Hand-over from Tuesday's visit. The customer loads turned bodies into test stations with small robots. They need a pneumatic three-jaw parallel gripper that centres the part, 400 a year.

**Part and grip**
- Parts weigh up to 1.5 kg. They are held by a round steel collar, 15 to 19 mm in diameter and 4 mm long. Below the collar is a spigot, 9 mm in diameter and 0.8 mm long.
- Total grip is 445 N at 6.9 bar. This also applies with fingers they will make later, up to 50.8 mm above the jaws.
- The gripped diameter must change by at least 6.5 mm, within 0.1 s.
- Parts are oily and stick. The gripper points down at release and must push the part at least 1.5 mm clear with at least 1 N.
- Contact ends wear and must be replaceable without opening the gripper.

**Air**
- Supply is 1.4 to 6.9 bar, filtered. At 1.4 bar it handles parts up to 200 g.
- M5 fittings with 4 mm studs go on the side. Some stations will feed air through the wrist plate instead.

**Room and mounting**
- Apart from the later fingers, everything stays inside an 85 mm circle and 60 mm above the wrist plate. Mass is at most 400 g.
- The wrist has three screws at 120° on a 44.4 mm circle: M5 from the wrist side, or M4 from the gripper side. Two opposite 1/8 inch dowels sit on the same circle, 30° from a screw.

**Sensing**
- Two M8 proximity sensors on the wrist bracket look radially inward, 17 mm above the plate, at 60° and 180° from one screw. They must see the jaws move. One bracket is fixed, so its gap is set on the gripper in 0.25 mm steps.
- Round 4 mm cylinder switches may be added later, inside the body's outline.

**Duty**
- Indoors, about two million cycles a year, with one service a year.

# The design

**What the grip asks of each jaw**

The 445 N is the sum of three jaws, so each gives 148 N. At 50.8 mm above the jaw this makes 148 × 0.0508 = 7.5 N m of tipping. A jaw that meets a held part alone takes up to the whole 445 N, or 23 N m. With a friction coefficient of 0.1 the grip holds 44 N. 

**Making three jaws centre from one air supply**

1. **One piston drives all three jaws.** Three radial cylinders of about 16.5 mm bore would each give 148 N (148 / 0.69 = 215 mm²). Nothing would tie them together, so they would not centre the part. One piston on the axis moves a wedge, and three slanted T-slots in it push and pull the jaws.

2. **The wedge slopes 35° from the axis.**
   - Closing force is 0.69 × π/4 × (31.75² − 7.94²) = 512 N.
   - With friction of 0.1 on the slope, the jaws get 512 / tan(35° + 5.7°) = 595 N. By estimate the guides take a seventh of that with the fitted fingers, and about a third with fingers of 50.8 mm.
   - At 45° the same sum gives 419 N, too little before any guide friction.
   - A piston stroke of 5.55 mm moves each jaw 5.55 × tan 35° = 3.9 mm. Hook play takes 0.12 mm, which leaves 7.5 mm on the diameter.

3. **The bore is 31.75 mm.** A 25 mm bore would give 305 N on its rod side and 354 N at the jaws. The jaws close as the piston falls, so the rod costs 6% of the piston's force.

**Carrying the tipping moment in a small body**

4. **Jaws run in rectangular slots under a steel cover.**
   - Each jaw is 13.94 × 11.36 mm in a slot of 14 × 11.4 mm.
   - The cover overlaps each shoulder by 2.9 mm. A gripped part tips the jaw's inner end up against it, so six M4 screws carry gripping load. At 23 N m, over a lever taken cautiously as 10 mm, the cover is lifted with at most 2.3 kN. If its two nearest screws took that alone, they would see 131 MPa on 8.78 mm² each.
   - The slot height also suits the wedge: 0.2 mm above it, 5.3 mm of head, 5.55 mm of stroke and 0.35 mm left below.

5. **Materials follow the sliding pairs.**
   - The body is aluminium 7075-T6, hard anodised. In steel, its roughly 35 cm³ would add about 175 g and break the mass limit.
   - Jaws and cover are hardened 42CrMo4. The wedge is case-hardened 16MnCr5.
   - If one jaw meets the part alone, its hook takes 512 / (sin 35° + 0.1 cos 35°) = 780 N. At the open end, where least of the hook is engaged, that is about 62 MPa on 12.6 mm².
   - The wedge's rim and the piston's guide band, 14 mm apart, share the side load. The rod seal bears none.

**Closing the cylinder inside the mounting circle**

6. **A spiral ring holds the end cap.** A round flange with its own M3 screws would reach over the mounting threads, which start 19.7 mm from the axis. Full pressure on the cap is 0.69 × π/4 × 34.4² = 641 N. It shears the 1.1 mm lip under the ring with 641 / (π × 36.5 × 1.1) = 5 MPa.

7. **No seal crosses a drilled edge in service.** The lower orifice opens into a 32.7 mm mouth below the cylinder, the upper one into a run-out under the cross wall. Two passages from the base meet the side ports. Set screws close them until a station feeds air through its wrist plate.

**Letting go of an oily part**

8. **A sprung plate pushes the part off.**
   - It carries a ring-shaped nest with a 9.3 mm bore for the spigot.
   - Three springs of 0.348 N/mm give 3 × 0.348 × 1.4 = 1.5 N at rest and 3.4 N when pressed 1.9 mm.
   - The plate is triangular, with its flat sides facing the jaws. They clear the closed risers by 0.66 mm.

9. **Each finger sits on a separate riser.** A single tall finger would need fewer dowels, but wear would scrap all of it. Here two M4 screws release the contact piece. The fingers close from a 21 mm circle to about 13.6 mm. Each bears on the lowest 2.8 mm of the collar.

**Showing the sensors where the jaws are**

10. **Two jaws carry steel flags.** They hang down beside the body, past the 17 mm sensor height. One flag sits on a 0.25 mm brass shim and also carries a 1.5 mm cross pin. A ring magnet under the piston and two 4.2 mm grooves serve later switches. These slide in from the base before mounting, and no cables are fitted now.

**Making 400 a year**

Dies would not repay at this volume, so parts are cut from bar, plate and sheet.

- Body: turned and milled. Cylinder and rod bore are cut in one chucking, so they share an axis. The bore is polished after anodising.
- Cover, jaws, wedge: machined, hardened, then ground where they slide. The wedge needs a run-out under its head for the wheel.
- Piston, cap, posts: turned. Ejector: turned, then milled.
- Risers, fingers, flags: milled from flat bar. Shim and nameplate: laser-cut. Ejector springs: coiled from wire.
- Bought: O-rings, guide strip, magnet, retaining ring, screws, dowels, pins, label and, once chosen, the check valve for the closing line.

**Assembly**

1. Seal the passage plugs and fit the rod seal.
2. Push in the greased wedge from above. The rod seal holds it up while each jaw slides down its T-slot.
3. Screw down the cover.
4. Dress the piston, push it in from the base and screw it to the rod.
5. Fit cap seal, cap and retaining ring. Test for leaks, stroke and force.
6. Fit posts, springs, ejector and its screws.
7. Dowel and screw on risers and fingers, then shim and flags. Stick on nameplate and label.

For the yearly regreasing, open the jaws and remove the ejector. The cover then lifts over the fitted fingers.

**Check against the brief**

| Target | Verdict |
|---|---|
| 445 N at 6.9 bar | Fitted fingers: to be tested, estimate 510 N. Fingers of 50.8 mm: missed, estimate 390 N |
| 1.5 kg | To be tested with the grip. At 445 N, 44 N holds against 14.7 + 3.4 N, a factor of 2.4 |
| 200 g at 1.4 bar | To be tested. 9 N against 5.4 N, before extra seal friction |
| Collars 15 to 19 mm, change of 6.5 mm | Met: 13.6 to 21 mm, 7.5 mm |
| 0.1 s | To be tested, 0.05 s expected |
| Push-off 1 N, 1.5 mm | Met: 1.5 N at its weakest, 1.9 mm |
| 85 mm circle, 60 mm high | Met without air fittings: 76.8 mm over the flag screws, 50.6 mm. Open with them: fittings must be chosen that stand out at most 17 mm from the port faces |
| 400 g | Estimate 340 g, to be weighed |
| Mounting, side air | Met: three M5 threads on 44.4 mm, whose 4.2 mm cores pass M4 screws; two 1/8 inch dowel holes 30° from a screw; 4.2 mm of full thread in the ports for 4 mm studs |
| Air through the wrist plate | To be tested: a plug with a 4 mm stud in the side port leaves only 0.65 mm of the 2.5 mm passage open |
| Replaceable contact ends | Met: two outside screws release each finger |
| Proximity sensors | Flags cover both sensor faces and move 3.8 mm; switching to be tested on the bracket |
| 0.25 mm setting | Met with further 0.25 mm shims; one is fitted |
| Later cylinder switches | Fit inside the outline; switching to be tested |
| Two million cycles a year | To be tested |

For fingers of 50.8 mm, the jaws need about 595 × 445 / 390 = 679 N before guide friction, which takes a slope of 31° or less. With the 5.55 mm stroke, 31° would change the diameter by only 6.4 mm, so the piston stroke must grow too. At 31° it needs 5.61 mm, which the 0.35 mm left under the wedge can take, but the grip would be only 450 N. A closer slope, with grip to spare, makes the body taller. Either loads the hooks more. Slope, stroke, hooks and body height have to be worked out together before release. The model doesn't have this change yet: it still has the 35° wedge and the 5.55 mm stroke.

The gripper alone loses its grip when the air fails, and a 1.5 kg part can then fall on someone. Each gripper therefore needs a pilot-operated check valve with a hand vent. This valve is not in the model yet, and has to be chosen and added to the parts before release. It goes into the closing line at the robot's wrist, on the robot's side of the wrist plate, and the opening line pilots it. The jaws then stay pressed with the air off, so support the part and press the hand vent before working on the gripper. How long it holds the part, and whether it still releases at 1.4 bar, has to be tested before release.

Trade-offs I accept:

- Finger counterbores leave side walls of 0.3 mm.
- Cover threads stand 0.7 mm from the jaw slots, so the slots are sized after tapping.
- Only 0.4 mm parts the switch grooves from the screw pocket between them.
- The lip under the retaining ring is thinner than three groove depths. The groove sizes must be checked against the ring supplier's sheet before ordering.
- The jaws have no wipers.

design.py (build123d, millimetres) builds the pieces and their assembly, and ends with product, the parts list, where each made piece names the folder of its shop programs. Its other words: bodies: what moves as one, the first standing still; joins: how the copies of a body hold; joints: a tree, each at 0 in the pose drawn; flexible: thin and springy; stops: copies that meet at the end of a range; loops: pins that close a linkage; springs: their two ends; order: each copy with the way it comes from, and how far; show: about six seconds of the product at work; stands: false if it is held, hung or bolted down; mounted: what a wall, door or bench holds; along: threaded on before the wire is fixed; yearly: how many are made in a year; spec: the ratings, loads, sizes and flows of such a product; drives: what moves each axis; tools: tool points with their payload.

FILE: design.py
"""Three-jaw pneumatic centring gripper, 31.75 bore, with fingers, ejector and sensor flags. Drawn with the jaws open."""

from math import cos, pi, radians, sin, tan

from build123d import *


THREADS = {2: (0.4, 1.6), 3: (0.5, 2.5), 4: (0.7, 3.3), 5: (0.8, 4.2)}
DRILL_POINT = 140
M4_CLEAR = 4.3
EDGE, FINE_EDGE = 0.3, 0.15  # lead-ins and broken edges
SEAL_LEAD = 20  # slope of every cone that meets an O-ring

# Layout about the axis
JAW_ANGLES = (180, 300, 60)
POCKET_ANGLES = (0, 120, 240)
WEDGE_ANGLE, PISTON_STROKE = 35, 5.55  # the slope is from the axis
JAW_STROKE = PISTON_STROKE * tan(radians(WEDGE_ANGLE))

# Body. Its slots and bores are drawn before hard anodising, which closes each by 0.025
BODY_D, BODY_H = 50.8, 34.1
BORE_D = 31.75  # H7, polished to Ra 0.3 after anodising
BORE_START, BORE_TOP = 8.15, 19.5  # end of the lead-in, and underside of the cross wall
MOUTH_D = 32.7  # wider than the piston's seal, which passes the lower orifice without touching it
RUNOUT_D, RUNOUT_W = 34, 1.3  # under the cross wall; the upper orifice opens into it, clear of seal and guide band
RECESS_D, RECESS_H = 36.5, 3.3
RING_GROOVE_Z = 1.1  # full pressure on the cap shears this lip with 5 MPa
RING_GROOVE_D, RING_GROOVE_W = 37.82, 1.22  # 1.489 x 0.048 inch: the groove of a medium-duty spiral ring WH-143, for a 1 7/16 inch bore
CAP_SEAT_D, CAP_SEAT_TOP = 34.4, 5.1  # for an O-ring 32 x 1.5
ROD_BORE = 8.2  # clears the rod, so that the walls of the seal's groove bear no side load
ROD_GROOVE_D, ROD_GROOVE_Z, ROD_GROOVE_W = 10.4, 20.1, 1.9  # for an O-ring 8 x 1.5
CHAMBER_D = 23  # H7; its three lands between the slots guide the wedge's head
SLOT_W, SLOT_H = 14, 11.4  # H7 in width
FLOOR = BODY_H - SLOT_H  # one plane under slots and chamber, which carries each jaw up to the foot of its hook
POCKET_W, POCKET_H = 7.8, 11.4
MOUNT_R, MOUNT_THREAD = 22.2, 12  # three M5 x 0.8; their cores run on into the pockets and pass M4 screws from above
MOUNT_MOUTH, MOUNT_EXIT = 5.5, 4.8
LOCATOR_ANGLES, LOCATOR_D, LOCATOR_DEPTH = (30, 210), 3.175, 5  # for 1/8 inch dowels
SWITCH_X, SWITCH_Y, SWITCH_D, SWITCH_MOUTH = 21.5, 6.4, 4.2, 3.2  # C-slots for round 4 mm cylinder switches
PORTS = ((1.6, 6.2), (-1.6, 17.6))  # x and z of the M5 x 0.8 air ports: the lower opens the jaws, the upper closes them
PORT_FACE, SPOT_D, SPOT_R, PORT_MOUTH = 24.6, 9.5, 0.5, 5.2
PORT_THREAD, PORT_DEPTH = 5.4, 6.6  # a bottoming tap leaves 4.2 of full thread, for fittings with a stud of 4; the floor is flat
ORIFICE_D, ORIFICE_Z, ORIFICE_END = 1.5, (6.3, 18.85), (16, 16.75)  # each one's height, and the y to which it is drilled
PLUG_X, PLUG_Y = 3.4, 21.2  # M3 base ports, each drilled up to its side port and shut by a set screw in thread sealant
PLUG_THREAD, PLUG_MOUTH, PLUG_L, PLUG_SUNK = 4, 3.6, 3, 0.2
PASSAGE_SHORT = 1.2  # each passage ends this far under its port's axis, to spare the thread

# Cover
COVER_T, COVER_CHAMFER = 3.2, 0.5
COVER_SLOT_W, COVER_SLOT_END, COVER_SLOT_R = 8.2, 9.9, 1.6
RELIEF_ANGLE, RELIEF_W, RELIEF_END, RELIEF_R = 120, 17.4, 19.9, 2.5
COVER_SCREW_X, COVER_SCREW_Y, COVER_THREAD = 18.5, 9.7, 8  # the threads stand 0.7 from the slots, which are sized after tapping
SUNK_HEAD_D, SUNK_HEAD_H, SUNK_L, COUNTERSINK_D = 8, 2.3, 10, 8.6  # DIN 7991 M4

# End cap and its spiral retaining ring
RING_D, RING_WALL, RING_T = RING_GROOVE_D, 2.62, 1.09  # WH-143 as it sits, sprung out against the floor of its groove
RING_END_ANGLE, RING_GAP, RING_NOTCH_D = 263, 24, 12
CAP_BOSS_D, CAP_SUNK, CAP_EDGE = 29, 0.3, 0.2
CAP_D, CAP_FLANGE_T = RECESS_D - 0.12, 1  # the flange rests on the ring, 0.11 under the shoulder of the recess
CAP_FLANGE_Z = RING_GROOVE_Z + RING_T
CAP_SPIGOT_D, CAP_LEAD, CAP_TOP = 32.1, 0.45, 6  # its nose is narrower than the bore of the seated O-ring
CAP_DISH_D, CAP_FLOOR = 29.8, 4.9  # room for the magnet; the piston stops on its floor
LABEL_D, LABEL_T = 12.5, 0.1

# Piston, from its underside
PISTON_D = BORE_D - 0.3  # only its guide band and its seal touch the bore
PISTON_H = BORE_TOP - CAP_FLOOR - PISTON_STROKE
PISTON_STOP_D = 16  # the bosses that meet cap and cross wall
PISTON_RIM = (2, 8.75)
PISTON_GROOVE_D = 28.65
SEAL_GROOVE_Z, SEAL_GROOVE_W = 2.8, 2.3  # for an O-ring AS568-024
BAND_W, BAND_T, BAND_GAP = 2, 1.5, 2  # guide strip, curled and laid into its groove
BAND_GROOVE_Z, BAND_GROOVE_W = 5.85, BAND_W + 0.1
MAGNET_D, MAGNET_BORE, MAGNET_T = 29, 22, 1.5
MAGNET_SEAT_D, MAGNET_Z = MAGNET_BORE - 0.2, PISTON_RIM[0] - MAGNET_T
ROD_SEAT_D, ROD_SEAT_DEPTH = 8, 3.3
GLAND_D, GLAND_DEPTH = 6.3, 0.8  # for an O-ring 4 x 1 under the rod
PISTON_SCREW_SUNK = 0.2

# Wedge, from its top face; its floors, lips and flats are measured square to the slope
# When one jaw meets the part alone, the rim (10 MPa) and the piston's band (5 MPa), 14 apart, share the side load
WEDGE_TOP = BODY_H - 0.2
WEDGE_D, WEDGE_H = CHAMBER_D - 0.06, 5.3  # its ground rim runs on the chamber's lands
WEDGE_FLOOR, WEDGE_LIP, WEDGE_FLAT = 2.1, 4.7, 6.9
TEE_W, TEE_NECK = 6.5, 3.3
ROD_D, ROD_LEAD, ROD_THREAD = ROD_SEAT_D - 0.06, 0.35, 5.7
ROD_RELIEF_D, ROD_RELIEF_W = 7.5, 0.8  # run-out for the grinding wheel, which stays above the seal's groove
WEDGE_L = WEDGE_TOP - BORE_TOP + ROD_SEAT_DEPTH

# Jaw, from the top of its outer end
JAW_END = 30.7  # from the axis, open
JAW_PLAY, JAW_SIDE_PLAY = 0.04, 0.06
JAW_W, JAW_H, JAW_L = SLOT_W - JAW_SIDE_PLAY, SLOT_H - JAW_PLAY, 26
JAW_NOSE_W = 2.1  # the three noses, each of 120 deg, nest when the jaws are closed
JAW_TOP = BODY_H - JAW_PLAY
HOOK_PLAY, HOOK_SIDE_PLAY, HOOK_RELIEF = 0.05, 0.15, 0.3  # on each face
HOOK_W, HOOK_NECK = TEE_W - 2 * HOOK_RELIEF, TEE_NECK - 2 * HOOK_SIDE_PLAY  # the neck keeps the ears out of the T-slot's unground corners
HOOK_FACE, HOOK_BACK, HOOK_ROOT = WEDGE_FLOOR + HOOK_PLAY, WEDGE_LIP - HOOK_PLAY, WEDGE_FLAT + HOOK_RELIEF
HOOK_LEAD = 0.4  # all round the hook's foot, which enters the wedge first
HOOK_STEP_L, HOOK_STEP_H = 2.3, 1.5  # blunts the upper ends of the hook's ears
FINGER_SCREWS, FINGER_THREAD = (-3.1, -12.6), 6.7
RISER_DOWEL_X, FINGER_DOWEL_X, DOWEL_Y = -9.3, -7.85, 2.2  # one pair under the riser, one under the finger
DOWEL_D, DOWEL_L, DOWEL_DEPTH = 2, 6, 3.2
END_Y, END_SCREW_Z, END_THREAD = 4.55, -3.4, 6.5
END_DOWEL_Z, END_DOWEL_D, END_DOWEL_DEPTH = -8.5, 2.38, 4  # for 3/32 inch dowels

# Riser and finger
FINGER_W, CORNER = 7.9, 0.9
RISER_L, RISER_H = 15.7, 10.2
FINGER_L, FINGER_H, NOSE_CHAMFER = 20.1, 6.3, 1.6
COUNTERBORE_D, COUNTERBORE_DEPTH, FINGER_SCREW_L = 7.3, 4.1, 18  # clears the largest knurled head of ISO 4762 M4
KNURL_TEETH, KNURL_DEPTH, KNURL_L = 40, 0.12, 2.7  # on the heads of the finger screws

# Ejector, from its underside
EJECTOR_LIFT, EJECTOR_T, EJECTOR_H = 1.9, 1.8, 10.5
EJECTOR_SIDE, EJECTOR_TIP = 10.45, 18.35  # from the axis to a side, and to a clipped corner
CONE_D, NEST_D, NEST_BORE = 20.4, 11.8, 9.3
NEST_DEPTH, NEST_SEAT, NOTCH_W = 1.9, 0.9, 3
POST_R, POST_HOLE, POST_SCREW_L, POST_THREAD = 15.25, 3.15, 12, 5.8
POST_HOLE_LEAD = 0.25  # under the plate and at the posts' seats
POST_SEAT_D, POST_SEAT_DEPTH = 3, 2  # each post is piloted in the body
POST_D, POST_BORE, POST_LEAD = POST_SEAT_D - 0.05, 2.1, 0.15
POST_L = POST_SEAT_DEPTH + COVER_T + EJECTOR_LIFT + EJECTOR_T
POST_Z = BODY_H - POST_SEAT_DEPTH
# The three springs give 1.5 N at rest and 3.4 N pressed, and free they end 0.4 under the posts' tips
SPRING_D, SPRING_WIRE, SPRING_COILS, SPRING_FREE, SPRING_HOLE = 4.2, 0.3, 4, 6.5, 4.5
SPRING_L = COVER_T + EJECTOR_LIFT
EJECTOR_Z = BODY_H + SPRING_L

# Sensor flags, from the top of the jaw's end face
FLAG_TOP, FLAG_SCREW_L = -0.3, 10
PLAIN_FLAG_Y, PLAIN_FLAG_BOTTOM, PLAIN_FLAG_T = (-9.7, 7.7), -24.2, 5
PIN_FLAG_Y, PIN_FLAG_BOTTOM, PIN_FLAG_T = (-7.7, 9.3), -25.9, 4.4
PIN_FLAG_STEP_Z, PIN_FLAG_STEP, PIN_FLAG_EDGE = -14, 0.9, 0.2
PIN_FLAG_NOTCH_Y, PIN_FLAG_NOTCH_Z = -5.5, -13.2
PIN_FLAG_HOLE_D, PIN_FLAG_HOLE_Z = 3, -7.6
PIN_D, PIN_L, PIN_OUT, PIN_X, PIN_Z = 1.5, 8, 3.2, 3.2, -22.8
PIN_SWELL = 1.58  # over the grooves of its hidden half, which grip in a drilled hole
SHIM_T, SHIM_Y, SHIM_Z = 0.25, (-9.3, 10), (-13.2, -5.8)

# Nameplate
PLATE_ANGLE, PLATE_ARC, PLATE_Z, PLATE_H, PLATE_T = 240, 51, 3, 12.7, 0.8

UP = (Align.CENTER, Align.CENTER, Align.MIN)
DOWN = (Align.CENTER, Align.CENTER, Align.MAX)
OUTWARD = (Align.MIN, Align.CENTER)
SLOPE_SIN, SLOPE_COS = sin(radians(WEDGE_ANGLE)), cos(radians(WEDGE_ANGLE))


def polar(angle, x, y=0):
    """The point x out and y to the left on the ray at that angle."""
    c, s = cos(radians(angle)), sin(radians(angle))
    return x * c - y * s, x * s + y * c


MOUNTS = [polar(a, MOUNT_R) for a in POCKET_ANGLES]
POSTS = [polar(a, POST_R) for a in POCKET_ANGLES]
LOCATORS = [polar(a, MOUNT_R) for a in LOCATOR_ANGLES]
COVER_SCREWS = [polar(a, COVER_SCREW_X, s * COVER_SCREW_Y) for a in JAW_ANGLES for s in (1, -1)]
PLUGS = [(PLUG_X, PLUG_Y), (-PLUG_X, PLUG_Y)]
RISER_DOWELS = [(RISER_DOWEL_X, DOWEL_Y), (RISER_DOWEL_X, -DOWEL_Y)]
FINGER_DOWELS = [(FINGER_DOWEL_X, DOWEL_Y), (FINGER_DOWEL_X, -DOWEL_Y)]


def point_length(d):
    return d / 2 / tan(radians(DRILL_POINT / 2))


def core_depth(size, thread):
    """The tap drill runs 1.5 pitches, and a little, past the thread."""
    return thread + 1.5 * THREADS[size][0] + 0.1


def lead_length(radial):
    return radial / tan(radians(SEAL_LEAD))


def pilot(d, depth):
    """Diameter and depth of the drill before a reamer."""
    return round((d - 0.15) * 20) / 20, depth + 0.6


def turned(profile):
    """A solid of revolution about Z from (radius, z) corners."""
    with BuildPart() as part:
        with BuildSketch(Plane.XZ):
            Polygon(*profile, align=None)
        revolve(axis=Axis.Z)
    return part.part


def blind_hole(d, depth, drill, drill_depth, mouth):
    """A hole down from z = 0: chamfered mouth, finished diameter, then the drill and its point."""
    lead = [(mouth / 2, 0), (d / 2, (d - mouth) / 2)] if mouth > d else [(d / 2, 0)]
    step = [(d / 2, -depth), (drill / 2, -depth)] if drill < d else []
    return turned([(0, 0), *lead, *step, (drill / 2, -drill_depth), (0, -drill_depth - point_length(drill))])


def tapped_hole(size, thread, mouth=0, drilled=None):
    return blind_hole(size, thread, THREADS[size][1], drilled or core_depth(size, thread), mouth)


def reamed_hole(d, depth, mouth):
    return blind_hole(d, depth, *pilot(d, depth), mouth)


def slope_plane(x=0, z=0):
    """Through (x, 0, z), with its normal square to the wedge's slope and its X running down that slope."""
    return Plane(origin=(x, 0, z), x_dir=(SLOPE_SIN, 0, -SLOPE_COS), z_dir=(SLOPE_COS, 0, SLOPE_SIN))


def hook_foot(level):
    """The x at which a slanted plane of the hook meets the jaw's underside."""
    return (level + (WEDGE_TOP - JAW_TOP + JAW_H) * SLOPE_SIN) / SLOPE_COS - JAW_END


def body_bore():
    """Recess, seat of the cap's seal, mouth and cylinder as (radius, z), from the base."""
    recess, seat, mouth, bore = RECESS_D / 2, CAP_SEAT_D / 2, MOUTH_D / 2, BORE_D / 2
    return [(recess + FINE_EDGE, 0), (recess, FINE_EDGE), (recess, RECESS_H), (seat + FINE_EDGE, RECESS_H), (seat, RECESS_H + FINE_EDGE),
            (seat, CAP_SEAT_TOP), (mouth, CAP_SEAT_TOP), (mouth, BORE_START - lead_length(mouth - bore)), (bore, BORE_START), (bore, BORE_TOP)]


def spot_face():
    with BuildPart() as spot:
        Cylinder(SPOT_D / 2, 2, align=UP)
        fillet(spot.edges().sort_by(Axis.Z)[0], SPOT_R)
    return spot.part


def make_body():
    with BuildPart() as body:
        outside, rod, chamber = BODY_D / 2, ROD_BORE / 2, CHAMBER_D / 2
        add(turned([*body_bore(), (rod, BORE_TOP), (rod, FLOOR - FINE_EDGE), (rod + FINE_EDGE, FLOOR), (chamber, FLOOR),
                    (chamber, BODY_H - EDGE), (chamber + EDGE, BODY_H), (outside, BODY_H), (outside, EDGE), (outside - EDGE, 0)]))
        # Grooves for the retaining ring and the rod seal, and the cylinder's run-out
        for d, z, w in ((RING_GROOVE_D, RING_GROOVE_Z, RING_GROOVE_W), (ROD_GROOVE_D, ROD_GROOVE_Z, ROD_GROOVE_W), (RUNOUT_D, BORE_TOP - RUNOUT_W, RUNOUT_W)):
            with Locations((0, 0, z)):
                Cylinder(d / 2, w, align=UP, mode=Mode.SUBTRACT)
        # Jaw slots
        with BuildSketch(Plane.XY.offset(BODY_H)):
            with PolarLocations(0, 3, JAW_ANGLES[0]):
                Rectangle(BODY_D, SLOT_W, align=OUTWARD)
        extrude(amount=-SLOT_H, mode=Mode.SUBTRACT)
        # Pockets for the heads of mounting screws
        with BuildSketch(Plane.XY.offset(BODY_H)):
            with PolarLocations(MOUNT_R, 3, POCKET_ANGLES[0]):
                Circle(POCKET_W / 2)
                Rectangle(POCKET_W, POCKET_W, align=OUTWARD)
        extrude(amount=-POCKET_H, mode=Mode.SUBTRACT)
        # Switch grooves
        with BuildSketch():
            with Locations((SWITCH_X, SWITCH_Y), (SWITCH_X, -SWITCH_Y)):
                Circle(SWITCH_D / 2)
                Rectangle(2 * SWITCH_D, SWITCH_MOUTH, align=OUTWARD)
        extrude(amount=BODY_H, mode=Mode.SUBTRACT)
        # Threads for cover and ejector, and the seats of the ejector's posts
        for places, hole in ((COVER_SCREWS, tapped_hole(4, COVER_THREAD, 4 + EDGE)), (POSTS, tapped_hole(2, POST_THREAD))):
            with Locations(*[(x, y, BODY_H) for x, y in places]):
                add(hole, mode=Mode.SUBTRACT)
        with Locations(*[(x, y, BODY_H) for x, y in POSTS]):
            CounterSinkHole(POST_SEAT_D / 2, POST_SEAT_D / 2 + POST_HOLE_LEAD, POST_SEAT_DEPTH, counter_sink_angle=90)
        # Mounting face
        base_holes = [(MOUNTS, tapped_hole(5, MOUNT_THREAD, MOUNT_MOUTH, BODY_H - POCKET_H + 1)),
                      (LOCATORS, reamed_hole(LOCATOR_D, LOCATOR_DEPTH, LOCATOR_D + EDGE)),
                      *[([plug], tapped_hole(3, PLUG_THREAD, PLUG_MOUTH, z - PASSAGE_SHORT)) for plug, (_, z) in zip(PLUGS, PORTS)]]
        for places, hole in base_holes:
            with Locations(*[Location((x, y, 0), (180, 0, 0)) for x, y in places]):
                add(hole, mode=Mode.SUBTRACT)
        with Locations(*[(x, y, BODY_H - POCKET_H) for x, y in MOUNTS]):
            Cone(MOUNT_EXIT / 2 - 1, MOUNT_EXIT / 2, 1, align=DOWN, mode=Mode.SUBTRACT)
        # Air ports: spot face, thread, orifice into the cylinder
        with Locations(*[Location((x, PORT_FACE, z), (-90, 0, 0)) for x, z in PORTS]):
            add(spot_face(), mode=Mode.SUBTRACT)
            CounterSinkHole(5 / 2, PORT_MOUTH / 2, PORT_THREAD, counter_sink_angle=90)
            Cylinder(THREADS[5][1] / 2, PORT_DEPTH, align=DOWN, mode=Mode.SUBTRACT)
        for (x, _), z, end in zip(PORTS, ORIFICE_Z, ORIFICE_END):
            with Locations(Location((x, PORT_FACE, z), (-90, 0, 0))):
                add(blind_hole(ORIFICE_D, PORT_FACE - end, ORIFICE_D, PORT_FACE - end, 0), mode=Mode.SUBTRACT)
    return body.part


def cover_outline():
    with BuildSketch() as outline:
        Circle(BODY_D / 2)
        with PolarLocations(COVER_SLOT_END, 3, JAW_ANGLES[0]):
            RectangleRounded(BODY_D, COVER_SLOT_W, COVER_SLOT_R, align=OUTWARD, mode=Mode.SUBTRACT)
        with PolarLocations(MOUNT_R, 3, POCKET_ANGLES[0]):
            Circle(POCKET_W / 2, mode=Mode.SUBTRACT)
            Rectangle(POCKET_W, POCKET_W, align=OUTWARD, mode=Mode.SUBTRACT)
        with PolarLocations(RELIEF_END, 1, RELIEF_ANGLE):
            RectangleRounded(RELIEF_W, RELIEF_W, RELIEF_R, align=OUTWARD, mode=Mode.SUBTRACT)
    return outline.sketch


def make_cover():
    with BuildPart() as cover:
        Cylinder(BODY_D / 2, COVER_T, align=UP)
        chamfer(cover.edges().sort_by(Axis.Z)[-1], COVER_CHAMFER)
        extrude(cover_outline(), COVER_T, mode=Mode.INTERSECT)
        with Locations(*[(x, y, COVER_T) for x, y in COVER_SCREWS]):
            CounterSinkHole(M4_CLEAR / 2, COUNTERSINK_D / 2, counter_sink_angle=90)
        with Locations(*POSTS):
            Hole(SPRING_HOLE / 2)  # the ejector's springs stand in these
    return cover.part


def make_end_cap():
    top = CAP_TOP - CAP_FLANGE_Z
    spigot, nose = CAP_SPIGOT_D / 2, CAP_SPIGOT_D / 2 - CAP_LEAD
    with BuildPart() as cap:
        Cylinder(CAP_BOSS_D / 2, CAP_FLANGE_Z - CAP_SUNK, align=DOWN)
        chamfer(cap.edges().sort_by(Axis.Z)[0], CAP_EDGE)
        add(turned([(0, 0), (CAP_D / 2, 0), (CAP_D / 2, CAP_FLANGE_T - CAP_EDGE), (CAP_D / 2 - CAP_EDGE, CAP_FLANGE_T), (spigot, CAP_FLANGE_T),
                    (spigot, top - lead_length(CAP_LEAD)), (nose, top), (0, top)]))
        with Locations((0, 0, top)):
            Hole(CAP_DISH_D / 2, CAP_TOP - CAP_FLOOR)
    return cap.part


def make_piston():
    low, high = PISTON_RIM
    with BuildPart() as piston:
        with Locations((0, 0, low)):
            Cylinder(PISTON_D / 2, high - low, align=UP)
        chamfer(piston.edges().filter_by(GeomType.CIRCLE), FINE_EDGE)
        Cylinder(PISTON_STOP_D / 2, PISTON_H, align=UP)
        with Locations((0, 0, MAGNET_Z)):
            Cylinder(MAGNET_SEAT_D / 2, MAGNET_T, align=UP)
        # Grooves for the seal and the guide band
        for z, width in ((SEAL_GROOVE_Z, SEAL_GROOVE_W), (BAND_GROOVE_Z, BAND_GROOVE_W)):
            with BuildSketch(Plane.XY.offset(z)):
                Circle(BORE_D / 2)
                Circle(PISTON_GROOVE_D / 2, mode=Mode.SUBTRACT)
            extrude(amount=width, mode=Mode.SUBTRACT)
        # Seat for the rod, gland for its seal, countersink for the screw
        with Locations((0, 0, PISTON_H)):
            CounterSinkHole(ROD_SEAT_D / 2, ROD_SEAT_D / 2 + EDGE, ROD_SEAT_DEPTH, counter_sink_angle=90)
            Hole(GLAND_D / 2, ROD_SEAT_DEPTH + GLAND_DEPTH)
        with Locations(Rot(180, 0, 0)):
            CounterSinkHole(M4_CLEAR / 2, COUNTERSINK_D / 2 + PISTON_SCREW_SUNK, counter_sink_angle=90)
    return piston.part


def wedge_profile():
    """Outside of wedge and rod as (radius, z), from the top."""
    head, relief, rod = WEDGE_D / 2, ROD_RELIEF_D / 2, ROD_D / 2
    return [(head - EDGE, 0), (head, -EDGE), (head, EDGE - WEDGE_H), (head - EDGE, -WEDGE_H), (relief, -WEDGE_H), (relief, -WEDGE_H - ROD_RELIEF_W),
            (rod, -WEDGE_H - ROD_RELIEF_W), (rod, lead_length(ROD_LEAD) - WEDGE_L), (rod - ROD_LEAD, -WEDGE_L)]


def make_wedge():
    # What one jaw takes away: the T-slot, its neck, and the flat that clears the jaw's shoulders
    with BuildPart() as tee:
        for level, top, width in ((WEDGE_FLOOR, WEDGE_LIP, TEE_W), (WEDGE_LIP, WEDGE_FLAT, TEE_NECK), (WEDGE_FLAT, WEDGE_D, WEDGE_D)):
            with BuildSketch(slope_plane().offset(level)):
                Rectangle(2 * WEDGE_D, width)
            extrude(amount=top - level)
    with BuildPart() as wedge:
        add(turned([(0, 0), *wedge_profile(), (0, -WEDGE_L)]))
        for angle in JAW_ANGLES:
            add(tee.part, rotation=(0, 0, angle), mode=Mode.SUBTRACT)
        with Locations(Location((0, 0, -WEDGE_L), (180, 0, 0))):
            add(tapped_hole(4, ROD_THREAD, 4 + EDGE), mode=Mode.SUBTRACT)
    return wedge.part


def jaw_outline(half):
    """Plan of a jaw of that half width."""
    nose = JAW_NOSE_W / 2
    x = (half - nose) * tan(radians(30)) - JAW_L
    return [(0, half), (0, -half), (x, -half), (-JAW_L, -nose), (-JAW_L, nose), (x, half)]


def make_jaw():
    slope = slope_plane(-JAW_END, WEDGE_TOP - JAW_TOP)
    with BuildPart() as jaw:
        with BuildSketch():
            Polygon(*jaw_outline(JAW_W / 2), align=None)
        extrude(amount=JAW_H, dir=(0, 0, -1))
        chamfer(jaw.edges().filter_by(Axis.X), EDGE)
        # The slanted T-hook: its face, its flanks, its neck
        for level, depth, width in ((HOOK_FACE, JAW_H, 0), (HOOK_ROOT, JAW_H, HOOK_W), (HOOK_ROOT, HOOK_ROOT - HOOK_BACK, HOOK_NECK)):
            with BuildSketch(slope.offset(level)):
                Rectangle(2 * JAW_L, 2 * JAW_W)
                if width:
                    Rectangle(2 * JAW_L, width, mode=Mode.SUBTRACT)
            extrude(amount=-depth, mode=Mode.SUBTRACT)
        with Locations((-JAW_L, 0, 0)):
            Box(HOOK_STEP_L, JAW_W, HOOK_STEP_H, align=(Align.MIN, Align.CENTER, Align.MAX), mode=Mode.SUBTRACT)
        # Lead-ins at the hook's foot: the backs of its ears, its flanks, its face
        with Locations(*[(hook_foot(HOOK_BACK) - HOOK_LEAD, side * (HOOK_NECK + HOOK_W) / 2, -JAW_H) for side in (1, -1)]):
            Box(HOOK_LEAD, HOOK_W, 2 * HOOK_LEAD, align=(Align.MIN, Align.CENTER, Align.MIN), mode=Mode.SUBTRACT)
        underside = jaw.faces().sort_by(Axis.Z)[0]
        chamfer([edge for edge in underside.edges().filter_by(Axis.X) if abs(edge.center().Y) < TEE_W / 2], HOOK_LEAD)
        toe = hook_foot(HOOK_FACE) + HOOK_LEAD
        with BuildSketch(Plane.XZ):
            Polygon((toe, -JAW_H), (toe - JAW_H / 2, -JAW_H / 2), (toe - JAW_H / 2, -JAW_H), align=None)
        extrude(amount=HOOK_W, both=True, mode=Mode.SUBTRACT)
        with Locations(*[(x, 0) for x in FINGER_SCREWS]):
            add(tapped_hole(4, FINGER_THREAD, 4 + EDGE), mode=Mode.SUBTRACT)
        with Locations(*RISER_DOWELS):
            add(reamed_hole(DOWEL_D, DOWEL_DEPTH, DOWEL_D + EDGE), mode=Mode.SUBTRACT)
        # End face: two M4 and two dowel holes
        with Locations(*[Location((0, y, END_SCREW_Z), (0, 90, 0)) for y in (END_Y, -END_Y)]):
            add(tapped_hole(4, END_THREAD, 4 + EDGE), mode=Mode.SUBTRACT)
        with Locations(*[Location((0, y, END_DOWEL_Z), (0, 90, 0)) for y in (END_Y, -END_Y)]):
            add(reamed_hole(END_DOWEL_D, END_DOWEL_DEPTH, END_DOWEL_D + 2 * EDGE), mode=Mode.SUBTRACT)
    return jaw.part


def finger_outline(length):
    """Plan of riser and finger: square at the outer end, the inner corners clipped."""
    y = FINGER_W / 2
    return [(0, y), (0, -y), (CORNER - length, -y), (-length, CORNER - y), (-length, y - CORNER), (CORNER - length, y)]


def make_riser():
    with BuildPart() as riser:
        with BuildSketch():
            Polygon(*finger_outline(RISER_L), align=None)
        extrude(amount=RISER_H, dir=(0, 0, 1))
        with Locations(*[(x, 0) for x in FINGER_SCREWS]):
            Hole(M4_CLEAR / 2)
        with Locations(*[Location((x, y, RISER_H)) for x, y in FINGER_DOWELS], *[Location((x, y, 0), (180, 0, 0)) for x, y in RISER_DOWELS]):
            add(reamed_hole(DOWEL_D, DOWEL_DEPTH, DOWEL_D + EDGE), mode=Mode.SUBTRACT)
    return riser.part


def make_finger():
    with BuildPart() as finger:
        with BuildSketch():
            Polygon(*finger_outline(FINGER_L), align=None)
        extrude(amount=FINGER_H, dir=(0, 0, 1))
        # The underside of the nose clears the ejector's cone
        with BuildSketch(Plane.XZ):
            Polygon((-FINGER_L, 0), (NOSE_CHAMFER - FINGER_L, 0), (-FINGER_L, NOSE_CHAMFER), align=None)
        extrude(amount=FINGER_W, both=True, mode=Mode.SUBTRACT)
        with Locations(*[(x, 0, FINGER_H) for x in FINGER_SCREWS]):
            CounterBoreHole(M4_CLEAR / 2, COUNTERBORE_D / 2, COUNTERBORE_DEPTH)
        with Locations(*[Location((x, y, 0), (180, 0, 0)) for x, y in FINGER_DOWELS]):
            add(reamed_hole(DOWEL_D, DOWEL_DEPTH, DOWEL_D + EDGE), mode=Mode.SUBTRACT)
    return finger.part


def ejector_outline():
    half_tip = (EJECTOR_SIDE - EJECTOR_TIP / 2) / sin(radians(60))
    return [polar(a, EJECTOR_TIP, s * half_tip) for a in POCKET_ANGLES for s in (-1, 1)]


def ejector_profile():
    """Cone and nest as (radius, z), from the plate inward."""
    nest, bore, floor = NEST_D / 2, NEST_BORE / 2, EJECTOR_H - NEST_DEPTH
    return [(CONE_D / 2, EJECTOR_T), (nest, EJECTOR_T + CONE_D / 2 - nest), (nest, EJECTOR_H - EDGE), (nest - EDGE, EJECTOR_H),
            (bore, EJECTOR_H), (bore, floor + NEST_SEAT), (bore - NEST_SEAT, floor), (0, floor)]


def make_ejector():
    with BuildPart() as ejector:
        with BuildSketch():
            Polygon(*ejector_outline(), align=None)
        extrude(amount=EJECTOR_T)
        add(turned([(0, EJECTOR_T), *ejector_profile()]))
        with BuildSketch(Plane.XY.offset(EJECTOR_H)):
            Rectangle(NEST_D, NOTCH_W, align=OUTWARD)
        extrude(amount=-NEST_DEPTH, mode=Mode.SUBTRACT)
        with Locations(*[Location((x, y, 0), (180, 0, 0)) for x, y in POSTS]):
            CounterSinkHole(POST_HOLE / 2, POST_HOLE / 2 + POST_HOLE_LEAD, counter_sink_angle=90)
    return ejector.part


def tube(d, bore, length):
    with BuildPart() as part:
        with BuildSketch():
            Circle(d / 2)
            Circle(bore / 2, mode=Mode.SUBTRACT)
        extrude(amount=length)
    return part.part


def make_guide_post():
    with BuildPart() as post:
        Cylinder(POST_D / 2, POST_L, align=UP)
        chamfer(post.edges().sort_by(Axis.Z)[-1], POST_LEAD)
        Hole(POST_BORE / 2)
    return post.part


def make_ejector_spring():
    return tube(SPRING_D, SPRING_D - 2 * SPRING_WIRE, SPRING_L)


def plain_flag_outline():
    """As (y, z)."""
    near, far = PLAIN_FLAG_Y
    return [(near, PLAIN_FLAG_BOTTOM), (far, PLAIN_FLAG_BOTTOM), (far, FLAG_TOP), (near, FLAG_TOP)]


def make_plain_flag():
    with BuildPart() as flag:
        with BuildSketch(Plane.YZ):
            Polygon(*plain_flag_outline(), align=None)
            with Locations((END_Y, END_SCREW_Z), (-END_Y, END_SCREW_Z)):
                Circle(M4_CLEAR / 2, mode=Mode.SUBTRACT)
        extrude(amount=PLAIN_FLAG_T)
        chamfer(flag.faces().sort_by(Axis.X)[-1].outer_wire().edges(), EDGE)
    return flag.part


def pin_flag_outline():
    """As (y, z)."""
    near, far = PIN_FLAG_Y
    return [(PIN_FLAG_NOTCH_Y, PIN_FLAG_BOTTOM), (far, PIN_FLAG_BOTTOM), (far, FLAG_TOP), (near, FLAG_TOP),
            (near, PIN_FLAG_NOTCH_Z), (PIN_FLAG_NOTCH_Y, PIN_FLAG_NOTCH_Z)]


def make_pin_flag():
    with BuildPart() as flag:
        with BuildSketch(Plane.YZ.offset(-PIN_FLAG_STEP)):
            Polygon(*pin_flag_outline(), align=None)
        extrude(amount=PIN_FLAG_T + PIN_FLAG_STEP)
        chamfer(flag.faces().sort_by(Axis.X)[-1].edges(), PIN_FLAG_EDGE)
        # Rebate over the jaw's end
        with Locations((0, 0, PIN_FLAG_STEP_Z)):
            Box(PIN_FLAG_T, 2 * JAW_W, 2 * JAW_H, align=(Align.MAX, Align.CENTER, Align.MIN), mode=Mode.SUBTRACT)
        with Locations(Plane.YZ.offset(PIN_FLAG_T)):
            with Locations((END_Y, END_SCREW_Z), (-END_Y, END_SCREW_Z)):
                Hole(M4_CLEAR / 2)
            with Locations((0, PIN_FLAG_HOLE_Z)):
                CounterSinkHole(PIN_FLAG_HOLE_D / 2, PIN_FLAG_HOLE_D / 2 + EDGE, counter_sink_angle=90)
        with Locations(Location((PIN_X, PIN_FLAG_NOTCH_Y, PIN_Z), (90, 0, 0))):
            add(blind_hole(PIN_D, PIN_L - PIN_OUT, PIN_D, PIN_L - PIN_OUT, 0), mode=Mode.SUBTRACT)
    return flag.part


def shim_outline():
    """As (y, z): a strip that stands out on both sides of the flag."""
    # The screws pass through its tongue
    (near, far), (low, high), half = SHIM_Y, SHIM_Z, PIN_FLAG_Y[0]
    return [(near, low), (far, low), (far, high), (-half, high), (-half, FLAG_TOP), (half, FLAG_TOP), (half, high), (near, high)]


def make_shim():
    with BuildPart() as shim:
        with BuildSketch(Plane.YZ):
            Polygon(*shim_outline(), align=None)
            with Locations((END_Y, END_SCREW_Z), (-END_Y, END_SCREW_Z)):
                Circle(M4_CLEAR / 2, mode=Mode.SUBTRACT)
        extrude(amount=SHIM_T)
    return shim.part


def make_nameplate():
    with BuildPart() as plate:
        with BuildSketch(Plane.XZ):
            with Locations((BODY_D / 2, 0)):
                Rectangle(PLATE_T, PLATE_H, align=(Align.MIN, Align.MIN))
        revolve(axis=Axis.Z, revolution_arc=PLATE_ARC)
    return plate.part


# Bought parts
def screw(head, d, length, key, key_depth):
    """A socket screw from its head's (radius, z) corners, top first; the shank ends at z = -length."""
    top, tip = head[0][1], 0.12 * d
    with BuildPart() as part:
        add(turned([(0, top), *head, (d / 2, tip - length), (d / 2 - tip, -length), (0, -length)]))
        with BuildSketch(Plane.XY.offset(top)):
            RegularPolygon(key / 2, 6, major_radius=False)
        extrude(amount=-key_depth, mode=Mode.SUBTRACT)
    return part.part


def cap_screw(d, length, head_d, key, edge):
    r = head_d / 2
    return screw([(r - edge, d), (r, d - edge), (r, 0), (d / 2, 0)], d, length, key, 0.55 * d)


def make_finger_screw():
    d, head_d = 4, 7
    with BuildPart() as part:
        add(cap_screw(d, FINGER_SCREW_L, head_d, 3, EDGE))
        with BuildSketch(Plane.XY.offset(d)):
            with PolarLocations(head_d / 2, KNURL_TEETH):
                RegularPolygon(KNURL_DEPTH, 4)
        extrude(amount=-KNURL_L, mode=Mode.SUBTRACT)
    return part.part


def make_ejector_screw():
    return cap_screw(2, POST_SCREW_L, 3.8, 1.5, EDGE)


def make_countersunk_screw():
    r = SUNK_HEAD_D / 2
    return screw([(r, 0), (r, r - 2 - SUNK_HEAD_H), (2, -SUNK_HEAD_H)], 4, SUNK_L, 2.5, 1.8)


def make_passage_plug():
    return screw([(1.5 - EDGE, 0), (1.5, -EDGE)], 3, PLUG_L, 1.5, 1)


def make_flag_screw():
    with BuildPart() as part:
        with BuildSketch(Plane.XZ):
            with BuildLine():
                Polyline((1.55, 2.2), (0, 2.2), (0, -FLAG_SCREW_L), (1.55, -FLAG_SCREW_L), (2, 0.5 - FLAG_SCREW_L), (2, 0), (3.8, 0), (3.8, 0.35))
                RadiusArc((3.8, 0.35), (1.55, 2.2), -4.5)
            make_face()
        revolve(axis=Axis.Z)
        with BuildSketch(Plane.XY.offset(2.2)):
            RegularPolygon(1.25, 6, major_radius=False)
        extrude(amount=-1.3, mode=Mode.SUBTRACT)
    return part.part


def pin(d, length):
    with BuildPart() as part:
        Cylinder(d / 2, length, align=UP)
        chamfer(part.edges().filter_by(GeomType.CIRCLE), d / 10)
    return part.part


def make_flag_pin():
    r, lead = PIN_D / 2, PIN_D / 10
    return turned([(0, 0), (r - lead, 0), (r, lead), (r, PIN_L / 2), (PIN_SWELL / 2, PIN_L - 2 * lead), (r - lead, PIN_L), (0, PIN_L)])


def o_ring(bore, cord):
    with BuildPart() as part:
        Torus((bore + cord) / 2, cord / 2)
    return part.part


def make_retaining_ring():
    with BuildPart() as ring:
        add(tube(RING_D, RING_D - 2 * RING_WALL, RING_T))
        # Between the ends of its two turns it is one turn thick
        with BuildSketch(Plane.XZ):
            Rectangle(RING_D, RING_T / 2, align=(Align.MIN, Align.MIN))
        revolve(axis=Axis.Z, revolution_arc=RING_GAP, mode=Mode.SUBTRACT)
        # The notch by which the outer turn's end is prised out
        with Locations(polar(RING_GAP, (RING_D + RING_NOTCH_D) / 2 - 0.75 * RING_WALL)):
            Cylinder(RING_NOTCH_D / 2, RING_T / 2, align=UP, mode=Mode.SUBTRACT)
    return ring.part


def make_guide_band():
    with BuildPart() as band:
        add(tube(PISTON_GROOVE_D + 2 * BAND_T, PISTON_GROOVE_D, BAND_W))
        Box(BORE_D, BAND_GAP, BAND_W, align=(Align.MIN, Align.CENTER, Align.MIN), mode=Mode.SUBTRACT)
    return band.part


def make_label():
    with BuildPart() as label:
        Cylinder(LABEL_D / 2, LABEL_T, align=DOWN)
    return label.part

if __name__ == "__main__":
    jaw, riser, finger, dowel = make_jaw(), make_riser(), make_finger(), pin(DOWEL_D, DOWEL_L)
    finger_screw, flag_screw, sunk_screw = make_finger_screw(), make_flag_screw(), make_countersunk_screw()
    post, spring, ejector_screw, plug = make_guide_post(), make_ejector_spring(), make_ejector_screw(), make_passage_plug()
    jaws = [Rot(0, 0, a) * Pos(JAW_END, 0, JAW_TOP) for a in JAW_ANGLES]
    pin_flag_at, plain_flag_at = jaws[0] * Pos(SHIM_T, 0, 0), jaws[2]
    flag_faces = [pin_flag_at * Pos(PIN_FLAG_T, 0, 0), plain_flag_at * Pos(PLAIN_FLAG_T, 0, 0)]
    piston_z = BORE_TOP - PISTON_H
    assembly = Compound(children=[
        Location() * make_body(),  # Body-1
        Pos(0, 0, BODY_H) * make_cover(),  # Cover-1
        *[Pos(x, y, BODY_H + COVER_T) * sunk_screw for x, y in COVER_SCREWS],  # Cover screw
        *[Location((x, y, PLUG_SUNK), (180, 0, 0)) * plug for x, y in PLUGS],  # Passage plug
        Pos(0, 0, ROD_GROOVE_Z + ROD_GROOVE_W / 2) * o_ring(8, 1.5),  # Rod seal-1
        Pos(0, 0, CAP_FLANGE_Z) * make_end_cap(),  # End cap-1
        Pos(0, 0, (CAP_FLANGE_Z + CAP_FLANGE_T + CAP_SEAT_TOP) / 2) * o_ring(32, 1.5),  # Cap seal-1
        Location((0, 0, RING_GROOVE_Z), (0, 0, RING_END_ANGLE - RING_GAP / 2)) * make_retaining_ring(),  # Retaining ring-1
        Pos(0, 0, CAP_SUNK) * make_label(),  # Label-1
        Location((0, 0, PLATE_Z), (0, 0, PLATE_ANGLE - PLATE_ARC / 2)) * make_nameplate(),  # Nameplate-1
        Pos(0, 0, WEDGE_TOP) * make_wedge(),  # Wedge-1
        Pos(0, 0, piston_z) * make_piston(),  # Piston-1
        Pos(0, 0, piston_z + SEAL_GROOVE_Z + SEAL_GROOVE_W / 2) * o_ring(28.3, 1.78),  # Piston seal-1
        Pos(0, 0, piston_z + BAND_GROOVE_Z + (BAND_GROOVE_W - BAND_W) / 2) * make_guide_band(),  # Guide band-1
        Pos(0, 0, piston_z + MAGNET_Z) * tube(MAGNET_D, MAGNET_BORE, MAGNET_T),  # Magnet-1
        Pos(0, 0, BORE_TOP - ROD_SEAT_DEPTH - GLAND_DEPTH / 2) * o_ring(4, 1),  # Rod end seal-1
        Location((0, 0, piston_z + PISTON_SCREW_SUNK), (180, 0, 0)) * sunk_screw,  # Piston screw-1
        *[at * jaw for at in jaws],  # Jaw
        *[at * riser for at in jaws],  # Riser
        *[at * Pos(0, 0, RISER_H) * finger for at in jaws],  # Finger
        *[at * Pos(x, y, -DOWEL_L / 2) * dowel for at in jaws for x, y in RISER_DOWELS],  # Riser dowel
        *[at * Pos(x, y, RISER_H - DOWEL_L / 2) * dowel for at in jaws for x, y in FINGER_DOWELS],  # Finger dowel
        *[at * Pos(x, 0, RISER_H + FINGER_H - COUNTERBORE_DEPTH) * finger_screw for at in jaws for x in FINGER_SCREWS],  # Finger screw
        jaws[0] * make_shim(),  # Shim-1
        pin_flag_at * make_pin_flag(),  # Pin flag-1
        pin_flag_at * Location((PIN_X, PIN_FLAG_NOTCH_Y - PIN_OUT, PIN_Z), (-90, 0, 0)) * make_flag_pin(),  # Flag pin-1
        plain_flag_at * make_plain_flag(),  # Plain flag-1
        *[at * Location((0, y, END_SCREW_Z), (0, 90, 0)) * flag_screw for at in flag_faces for y in (END_Y, -END_Y)],  # Flag screw
        Pos(0, 0, EJECTOR_Z) * make_ejector(),  # Ejector-1
        *[Pos(x, y, POST_Z) * post for x, y in POSTS],  # Guide post
        *[Pos(x, y, BODY_H) * spring for x, y in POSTS],  # Ejector spring
        *[Pos(x, y, POST_Z + POST_L) * ejector_screw for x, y in POSTS],  # Ejector screw
    ])


def copies(name, *numbers):
    return [f"{name}-{n}" for n in numbers]


def ray(angle, out=1, z=0):
    return [*polar(angle, out), z]


def jaw_set(n):
    """What moves with jaw n."""
    return [f"Jaw-{n}", f"Riser-{n}", f"Finger-{n}", *[copy for name in ("Riser dowel", "Finger dowel", "Finger screw") for copy in copies(name, 2 * n - 1, 2 * n)]]


ABOVE, BELOW = [0, 0, 1], [0, 0, -1]
JAWS = list(zip((1, 2, 3), JAW_ANGLES))
HOOK_Z = WEDGE_TOP - WEDGE_H / 2
HOOK_R = ((WEDGE_FLOOR + WEDGE_LIP) / 2 + WEDGE_H / 2 * SLOPE_SIN) / SLOPE_COS
LONGEST_FINGER, GRIP, BAR = 50.8, 445, 6.9
OPENING_FORCE = round(BAR / 10 * pi / 4 * BORE_D**2)
CLOSING_FORCE = round(BAR / 10 * pi / 4 * (BORE_D**2 - ROD_D**2))
GRIP_Z = JAW_TOP + RISER_H + (FINGER_H + NOSE_CHAMFER) / 2
# All screws are set in removable threadlocker; the countersunk ones take 1.9 N m
SUNK_SCREW = {"bought": f"DIN 7991 M4x{SUNK_L} countersunk socket screw", "material": "bolt steel 23MnB4", "finish": "blackened steel",
              "threads": [{"male": True, "d": 4, "pitch": 0.7, "from": [0, 0, -SUNK_HEAD_H], "to": [0, 0, -SUNK_L]}]}
SEAL = {"material": "rubber NBR", "finish": "black rubber"}
GOLD = "#a8987a anodised aluminium"

product = {
    "name": "Three-jaw pneumatic parallel gripper",
    "yearly": 400,
    "pieces": {
        "Body": {"folder": "body", "material": "aluminium 7075-T6", "finish": GOLD},
        "Cover": {"folder": "cover", "material": "alloy steel 42CrMo4", "finish": "#7d7979 steel"},
        "End cap": {"folder": "end_cap", "material": "aluminium 6061-T6", "finish": GOLD},
        "Piston": {"folder": "piston", "material": "aluminium 7075-T6", "finish": "#77756e anodised aluminium"},
        "Wedge": {"folder": "wedge", "material": "case-hardening steel 16MnCr5", "finish": "steel"},
        "Jaw": {"folder": "jaw", "material": "alloy steel 42CrMo4", "finish": "#858082 steel"},
        "Riser": {"folder": "riser", "material": "steel C45", "finish": "blackened steel"},
        "Finger": {"folder": "finger", "material": "alloy steel 42CrMo4", "finish": "blackened steel"},
        "Ejector": {"folder": "ejector", "material": "steel C45", "finish": "blackened steel"},
        "Guide post": {"folder": "guide_post", "material": "free-cutting steel 11SMnPb30", "finish": "blackened steel"},
        "Ejector spring": {"folder": "ejector_spring", "material": "spring steel", "finish": "blackened steel"},
        "Pin flag": {"folder": "pin_flag", "material": "mild steel S235", "finish": "zinc steel"},
        "Plain flag": {"folder": "plain_flag", "material": "mild steel S235", "finish": "zinc steel"},
        "Shim": {"folder": "shim", "material": "brass C260", "finish": "brass"},
        "Nameplate": {"folder": "nameplate", "material": "aluminium 5052-H32", "finish": "#38383c anodised aluminium"},
        "Cover screw": SUNK_SCREW,
        "Piston screw": SUNK_SCREW,
        "Finger screw": {"bought": f"ISO4762 M4x{FINGER_SCREW_L}", "finish": "blackened steel"},
        "Flag screw": {"bought": f"ISO7380 M4x{FLAG_SCREW_L}", "finish": "blackened steel"},
        "Ejector screw": {"bought": f"ISO4762 M2x{POST_SCREW_L}", "finish": "blackened steel"},
        "Passage plug": {"bought": f"ISO4026 M3x{PLUG_L}", "finish": "blackened steel"},
        "Riser dowel": {"bought": f"ISO2338 {DOWEL_D}x{DOWEL_L}"},
        "Finger dowel": {"bought": f"ISO2338 {DOWEL_D}x{DOWEL_L}"},
        "Flag pin": {"bought": f"ISO 8745 grooved pin {PIN_D}x{PIN_L}", "material": "steel", "finish": "steel"},
        "Piston seal": {"bought": "ORING 28.3x1.78", **SEAL},
        "Rod seal": {"bought": "ORING 8x1.5", **SEAL},
        "Cap seal": {"bought": "ORING 32x1.5", **SEAL},
        "Rod end seal": {"bought": "ORING 4x1", **SEAL},
        "Guide band": {"bought": f"bronze-filled PTFE guide strip {BAND_W} x {BAND_T}, cut to length", "material": "PTFE", "finish": "#6b5a44 plastic", "flexible": True},
        "Retaining ring": {"bought": "spiral retaining ring WH-143, internal, two turns, for a 1 7/16 inch bore", "material": "spring steel",
                           "finish": "blackened steel", "flexible": True},
        "Magnet": {"bought": "neodymium ring magnet 29 x 22 x 1.5", "material": "neodymium", "finish": "nickel", "grams": 3.2},
        "Label": {"bought": "self-adhesive round label 12.5", "material": "card", "finish": "#d8c9a4 plastic", "grams": 0.01},
    },
    "bodies": {
        "housing": ["Body-1"],
        "piston": ["Piston-1", "Wedge-1", "Piston seal-1", "Guide band-1", "Magnet-1", "Rod end seal-1", "Piston screw-1"],
        "jaw 1": [*jaw_set(1), "Shim-1", "Pin flag-1", "Flag pin-1", *copies("Flag screw", 1, 2)],
        "jaw 2": jaw_set(2),
        "jaw 3": [*jaw_set(3), "Plain flag-1", *copies("Flag screw", 3, 4)],
        "ejector": ["Ejector-1"],
    },
    "joins": [
        ["Retaining ring-1", "Body-1", "snap"],
        ["Magnet-1", "Piston-1", "glue"],
        ["Nameplate-1", "Body-1", "glue"],  # by its adhesive backing
        ["Label-1", "End cap-1", "glue"],
        ["Flag pin-1", "Pin flag-1", "press"],
    ],
    "joints": [
        {"name": "piston", "type": "slide", "on": "housing", "moves": "piston", "at": [0, 0, BORE_TOP], "axis": ABOVE, "range": [-PISTON_STROKE, 0]},
        *[{"name": f"jaw {n}", "type": "slide", "on": "housing", "moves": f"jaw {n}", "at": ray(a, COVER_SCREW_X, BODY_H - SLOT_H / 2), "axis": ray(a),
           "range": [-JAW_STROKE, 0]} for n, a in JAWS],
        {"name": "ejector", "type": "slide", "on": "housing", "moves": "ejector", "at": [0, 0, EJECTOR_Z], "axis": ABOVE, "range": [-EJECTOR_LIFT, 0]},
    ],
    "stops": [
        {"joint": "piston", "at": 0, "between": ["Piston-1", "Body-1"]},
        {"joint": "piston", "at": -PISTON_STROKE, "between": ["Piston-1", "End cap-1"]},
        {"joint": "ejector", "at": 0, "between": ["Ejector-1", "Ejector screw-1"]},
        {"joint": "ejector", "at": -EJECTOR_LIFT, "between": ["Ejector-1", "Cover-1"]},
    ],
    "loops": [{"between": ["piston", f"jaw {n}"], "type": "slot", "at": ray(a, HOOK_R, HOOK_Z), "axis": ray(a + 90), "along": ray(a, SLOPE_SIN, -SLOPE_COS)}
              for n, a in JAWS],
    "springs": [{"copy": f"Ejector spring-{n}", "from": ["housing", [x, y, BODY_H]], "to": ["ejector", [x, y, EJECTOR_Z]]} for n, (x, y) in enumerate(POSTS, 1)],
    # Supply: air at 1.4 to 6.9 bar from the robot's 5/2 valve. The lower port feeds the room under the piston, the upper port its rod side.
    # No switch is fitted, so there are no cables. Rated is the closing force and peak the opening force, both at 6.9 bar and before seal friction.
    # A stroke takes 0.05 s. Nothing holds the grip once the air is off.
    "drives": [{"joint": "piston", "by": ["Body-1", "Piston-1"], "rated": CLOSING_FORCE, "peak": OPENING_FORCE, "speed": 110}],
    "tools": [{"on": "Finger-1", "at": [0, 0, GRIP_Z], "payload_kg": 1.5}],
    # Grease: bore, rod, O-rings and band get a pneumatic grease that suits nitrile, for life; hooks, T-slots, the wedge's rim, the jaw slots
    # and the cover's underside get a lithium EP grease with MoS2, renewed with the cover off every two million cycles or yearly.
    "order": [
        {"put": ["Body-1"]},
        {"put": copies("Passage plug", 1, 2), "from": BELOW, "travel": 6},
        {"put": ["Rod seal-1"], "from": ABOVE, "travel": 20},
        # The rod seal holds the wedge level with the body's top, while one jaw after the other slides down its T-slot onto the floor
        {"put": ["Wedge-1"], "from": ABOVE, "travel": 25},
        *[{"put": [f"Jaw-{n}"], "from": ray(a, -SLOPE_SIN, SLOPE_COS), "travel": 18} for n, a in JAWS],
        {"put": ["Cover-1"], "from": ABOVE, "travel": 10},
        {"put": copies("Cover screw", *range(1, 7)), "from": ABOVE, "travel": 16},
        {"group": "piston", "steps": [
            {"put": ["Piston-1"]},
            {"put": ["Magnet-1"], "from": BELOW, "travel": 6},
            {"put": ["Piston seal-1"], "from": BELOW, "travel": 10},
            {"put": ["Guide band-1"], "from": ABOVE, "travel": 6},
            {"put": ["Rod end seal-1"], "from": ABOVE, "travel": 6}]},
        {"put": ["@piston"], "from": BELOW, "travel": 22},
        {"put": ["Piston screw-1"], "from": BELOW, "travel": 25},
        {"put": ["Cap seal-1"], "from": BELOW, "travel": 8},
        {"put": ["End cap-1"], "from": BELOW, "travel": 10},
        {"put": ["Retaining ring-1"], "from": BELOW, "travel": 6},
        {"put": copies("Guide post", 1, 2, 3), "from": ABOVE, "travel": 10},
        {"put": copies("Ejector spring", 1, 2, 3), "from": ABOVE, "travel": 12},
        {"put": ["Ejector-1"], "from": ABOVE, "travel": 10},
        {"put": copies("Ejector screw", 1, 2, 3), "from": ABOVE, "travel": 16},
        {"put": copies("Riser dowel", *range(1, 7)), "from": ABOVE, "travel": 10},
        {"put": copies("Riser", 1, 2, 3), "from": ABOVE, "travel": 10},
        {"put": copies("Finger dowel", *range(1, 7)), "from": ABOVE, "travel": 10},
        {"put": copies("Finger", 1, 2, 3), "from": ABOVE, "travel": 10},
        {"put": copies("Finger screw", *range(1, 7)), "from": ABOVE, "travel": 25},
        {"put": ["Shim-1"], "from": ray(JAW_ANGLES[0]), "travel": 10},
        {"group": "pin flag", "steps": [{"put": ["Pin flag-1"]}, {"put": ["Flag pin-1"], "from": ray(JAW_ANGLES[0] - 90), "travel": 10}]},
        {"put": ["@pin flag"], "from": ray(JAW_ANGLES[0]), "travel": 10},
        {"put": copies("Flag screw", 1, 2), "from": ray(JAW_ANGLES[0]), "travel": 12},
        {"put": ["Plain flag-1"], "from": ray(JAW_ANGLES[2]), "travel": 10},
        {"put": copies("Flag screw", 3, 4), "from": ray(JAW_ANGLES[2]), "travel": 12},
        {"put": ["Nameplate-1"], "from": ray(PLATE_ANGLE), "travel": 10},
        {"put": ["Label-1"], "from": BELOW, "travel": 6},
    ],
    "show": [
        {"move": {"ejector": -EJECTOR_LIFT}, "seconds": 0.8},
        {"move": {"piston": -PISTON_STROKE}, "seconds": 1.3},
        {"move": {"piston": 0}, "seconds": 1.3},
        {"move": {"ejector": 0}, "seconds": 0.6},
        {"move": {"piston": -PISTON_STROKE}, "seconds": 1},
        {"move": {"piston": 0}, "seconds": 1},
    ],
    "mounted": ["Body-1"],
    "stands": False,
    "spec": {
        "grams": 340,
        "mates": [["Body-1", "M5"], ["Body-1", f"PCD {2 * MOUNT_R}"]],
        "work": [{"drive": "piston", "by": "fluid", "out": "jaw 1", "travel": JAW_STROKE, "newtons": GRIP, "rated": CLOSING_FORCE}],
        # Full pressure, and a third of the grip at the end of the longest finger allowed
        "loads": [{"in": "Body-1", "bar": BAR},
                  *[{"on": f"Finger-{n}", "newtons": GRIP / 3, "way": ray(a), "at": ray(a, JAW_END - FINGER_L, JAW_TOP + LONGEST_FINGER)} for n, a in JAWS]],
        "flows": [{"of": "air", "bar": BAR, "in": [x, PORT_FACE - 1, z], "out": [-x, *out], "bore": 1.2}
                  for (x, z), out in zip(PORTS, ((BORE_D / 2 - 1, BORE_START), (RUNOUT_D / 2 - 0.75, ORIFICE_Z[1])))],
    },
}
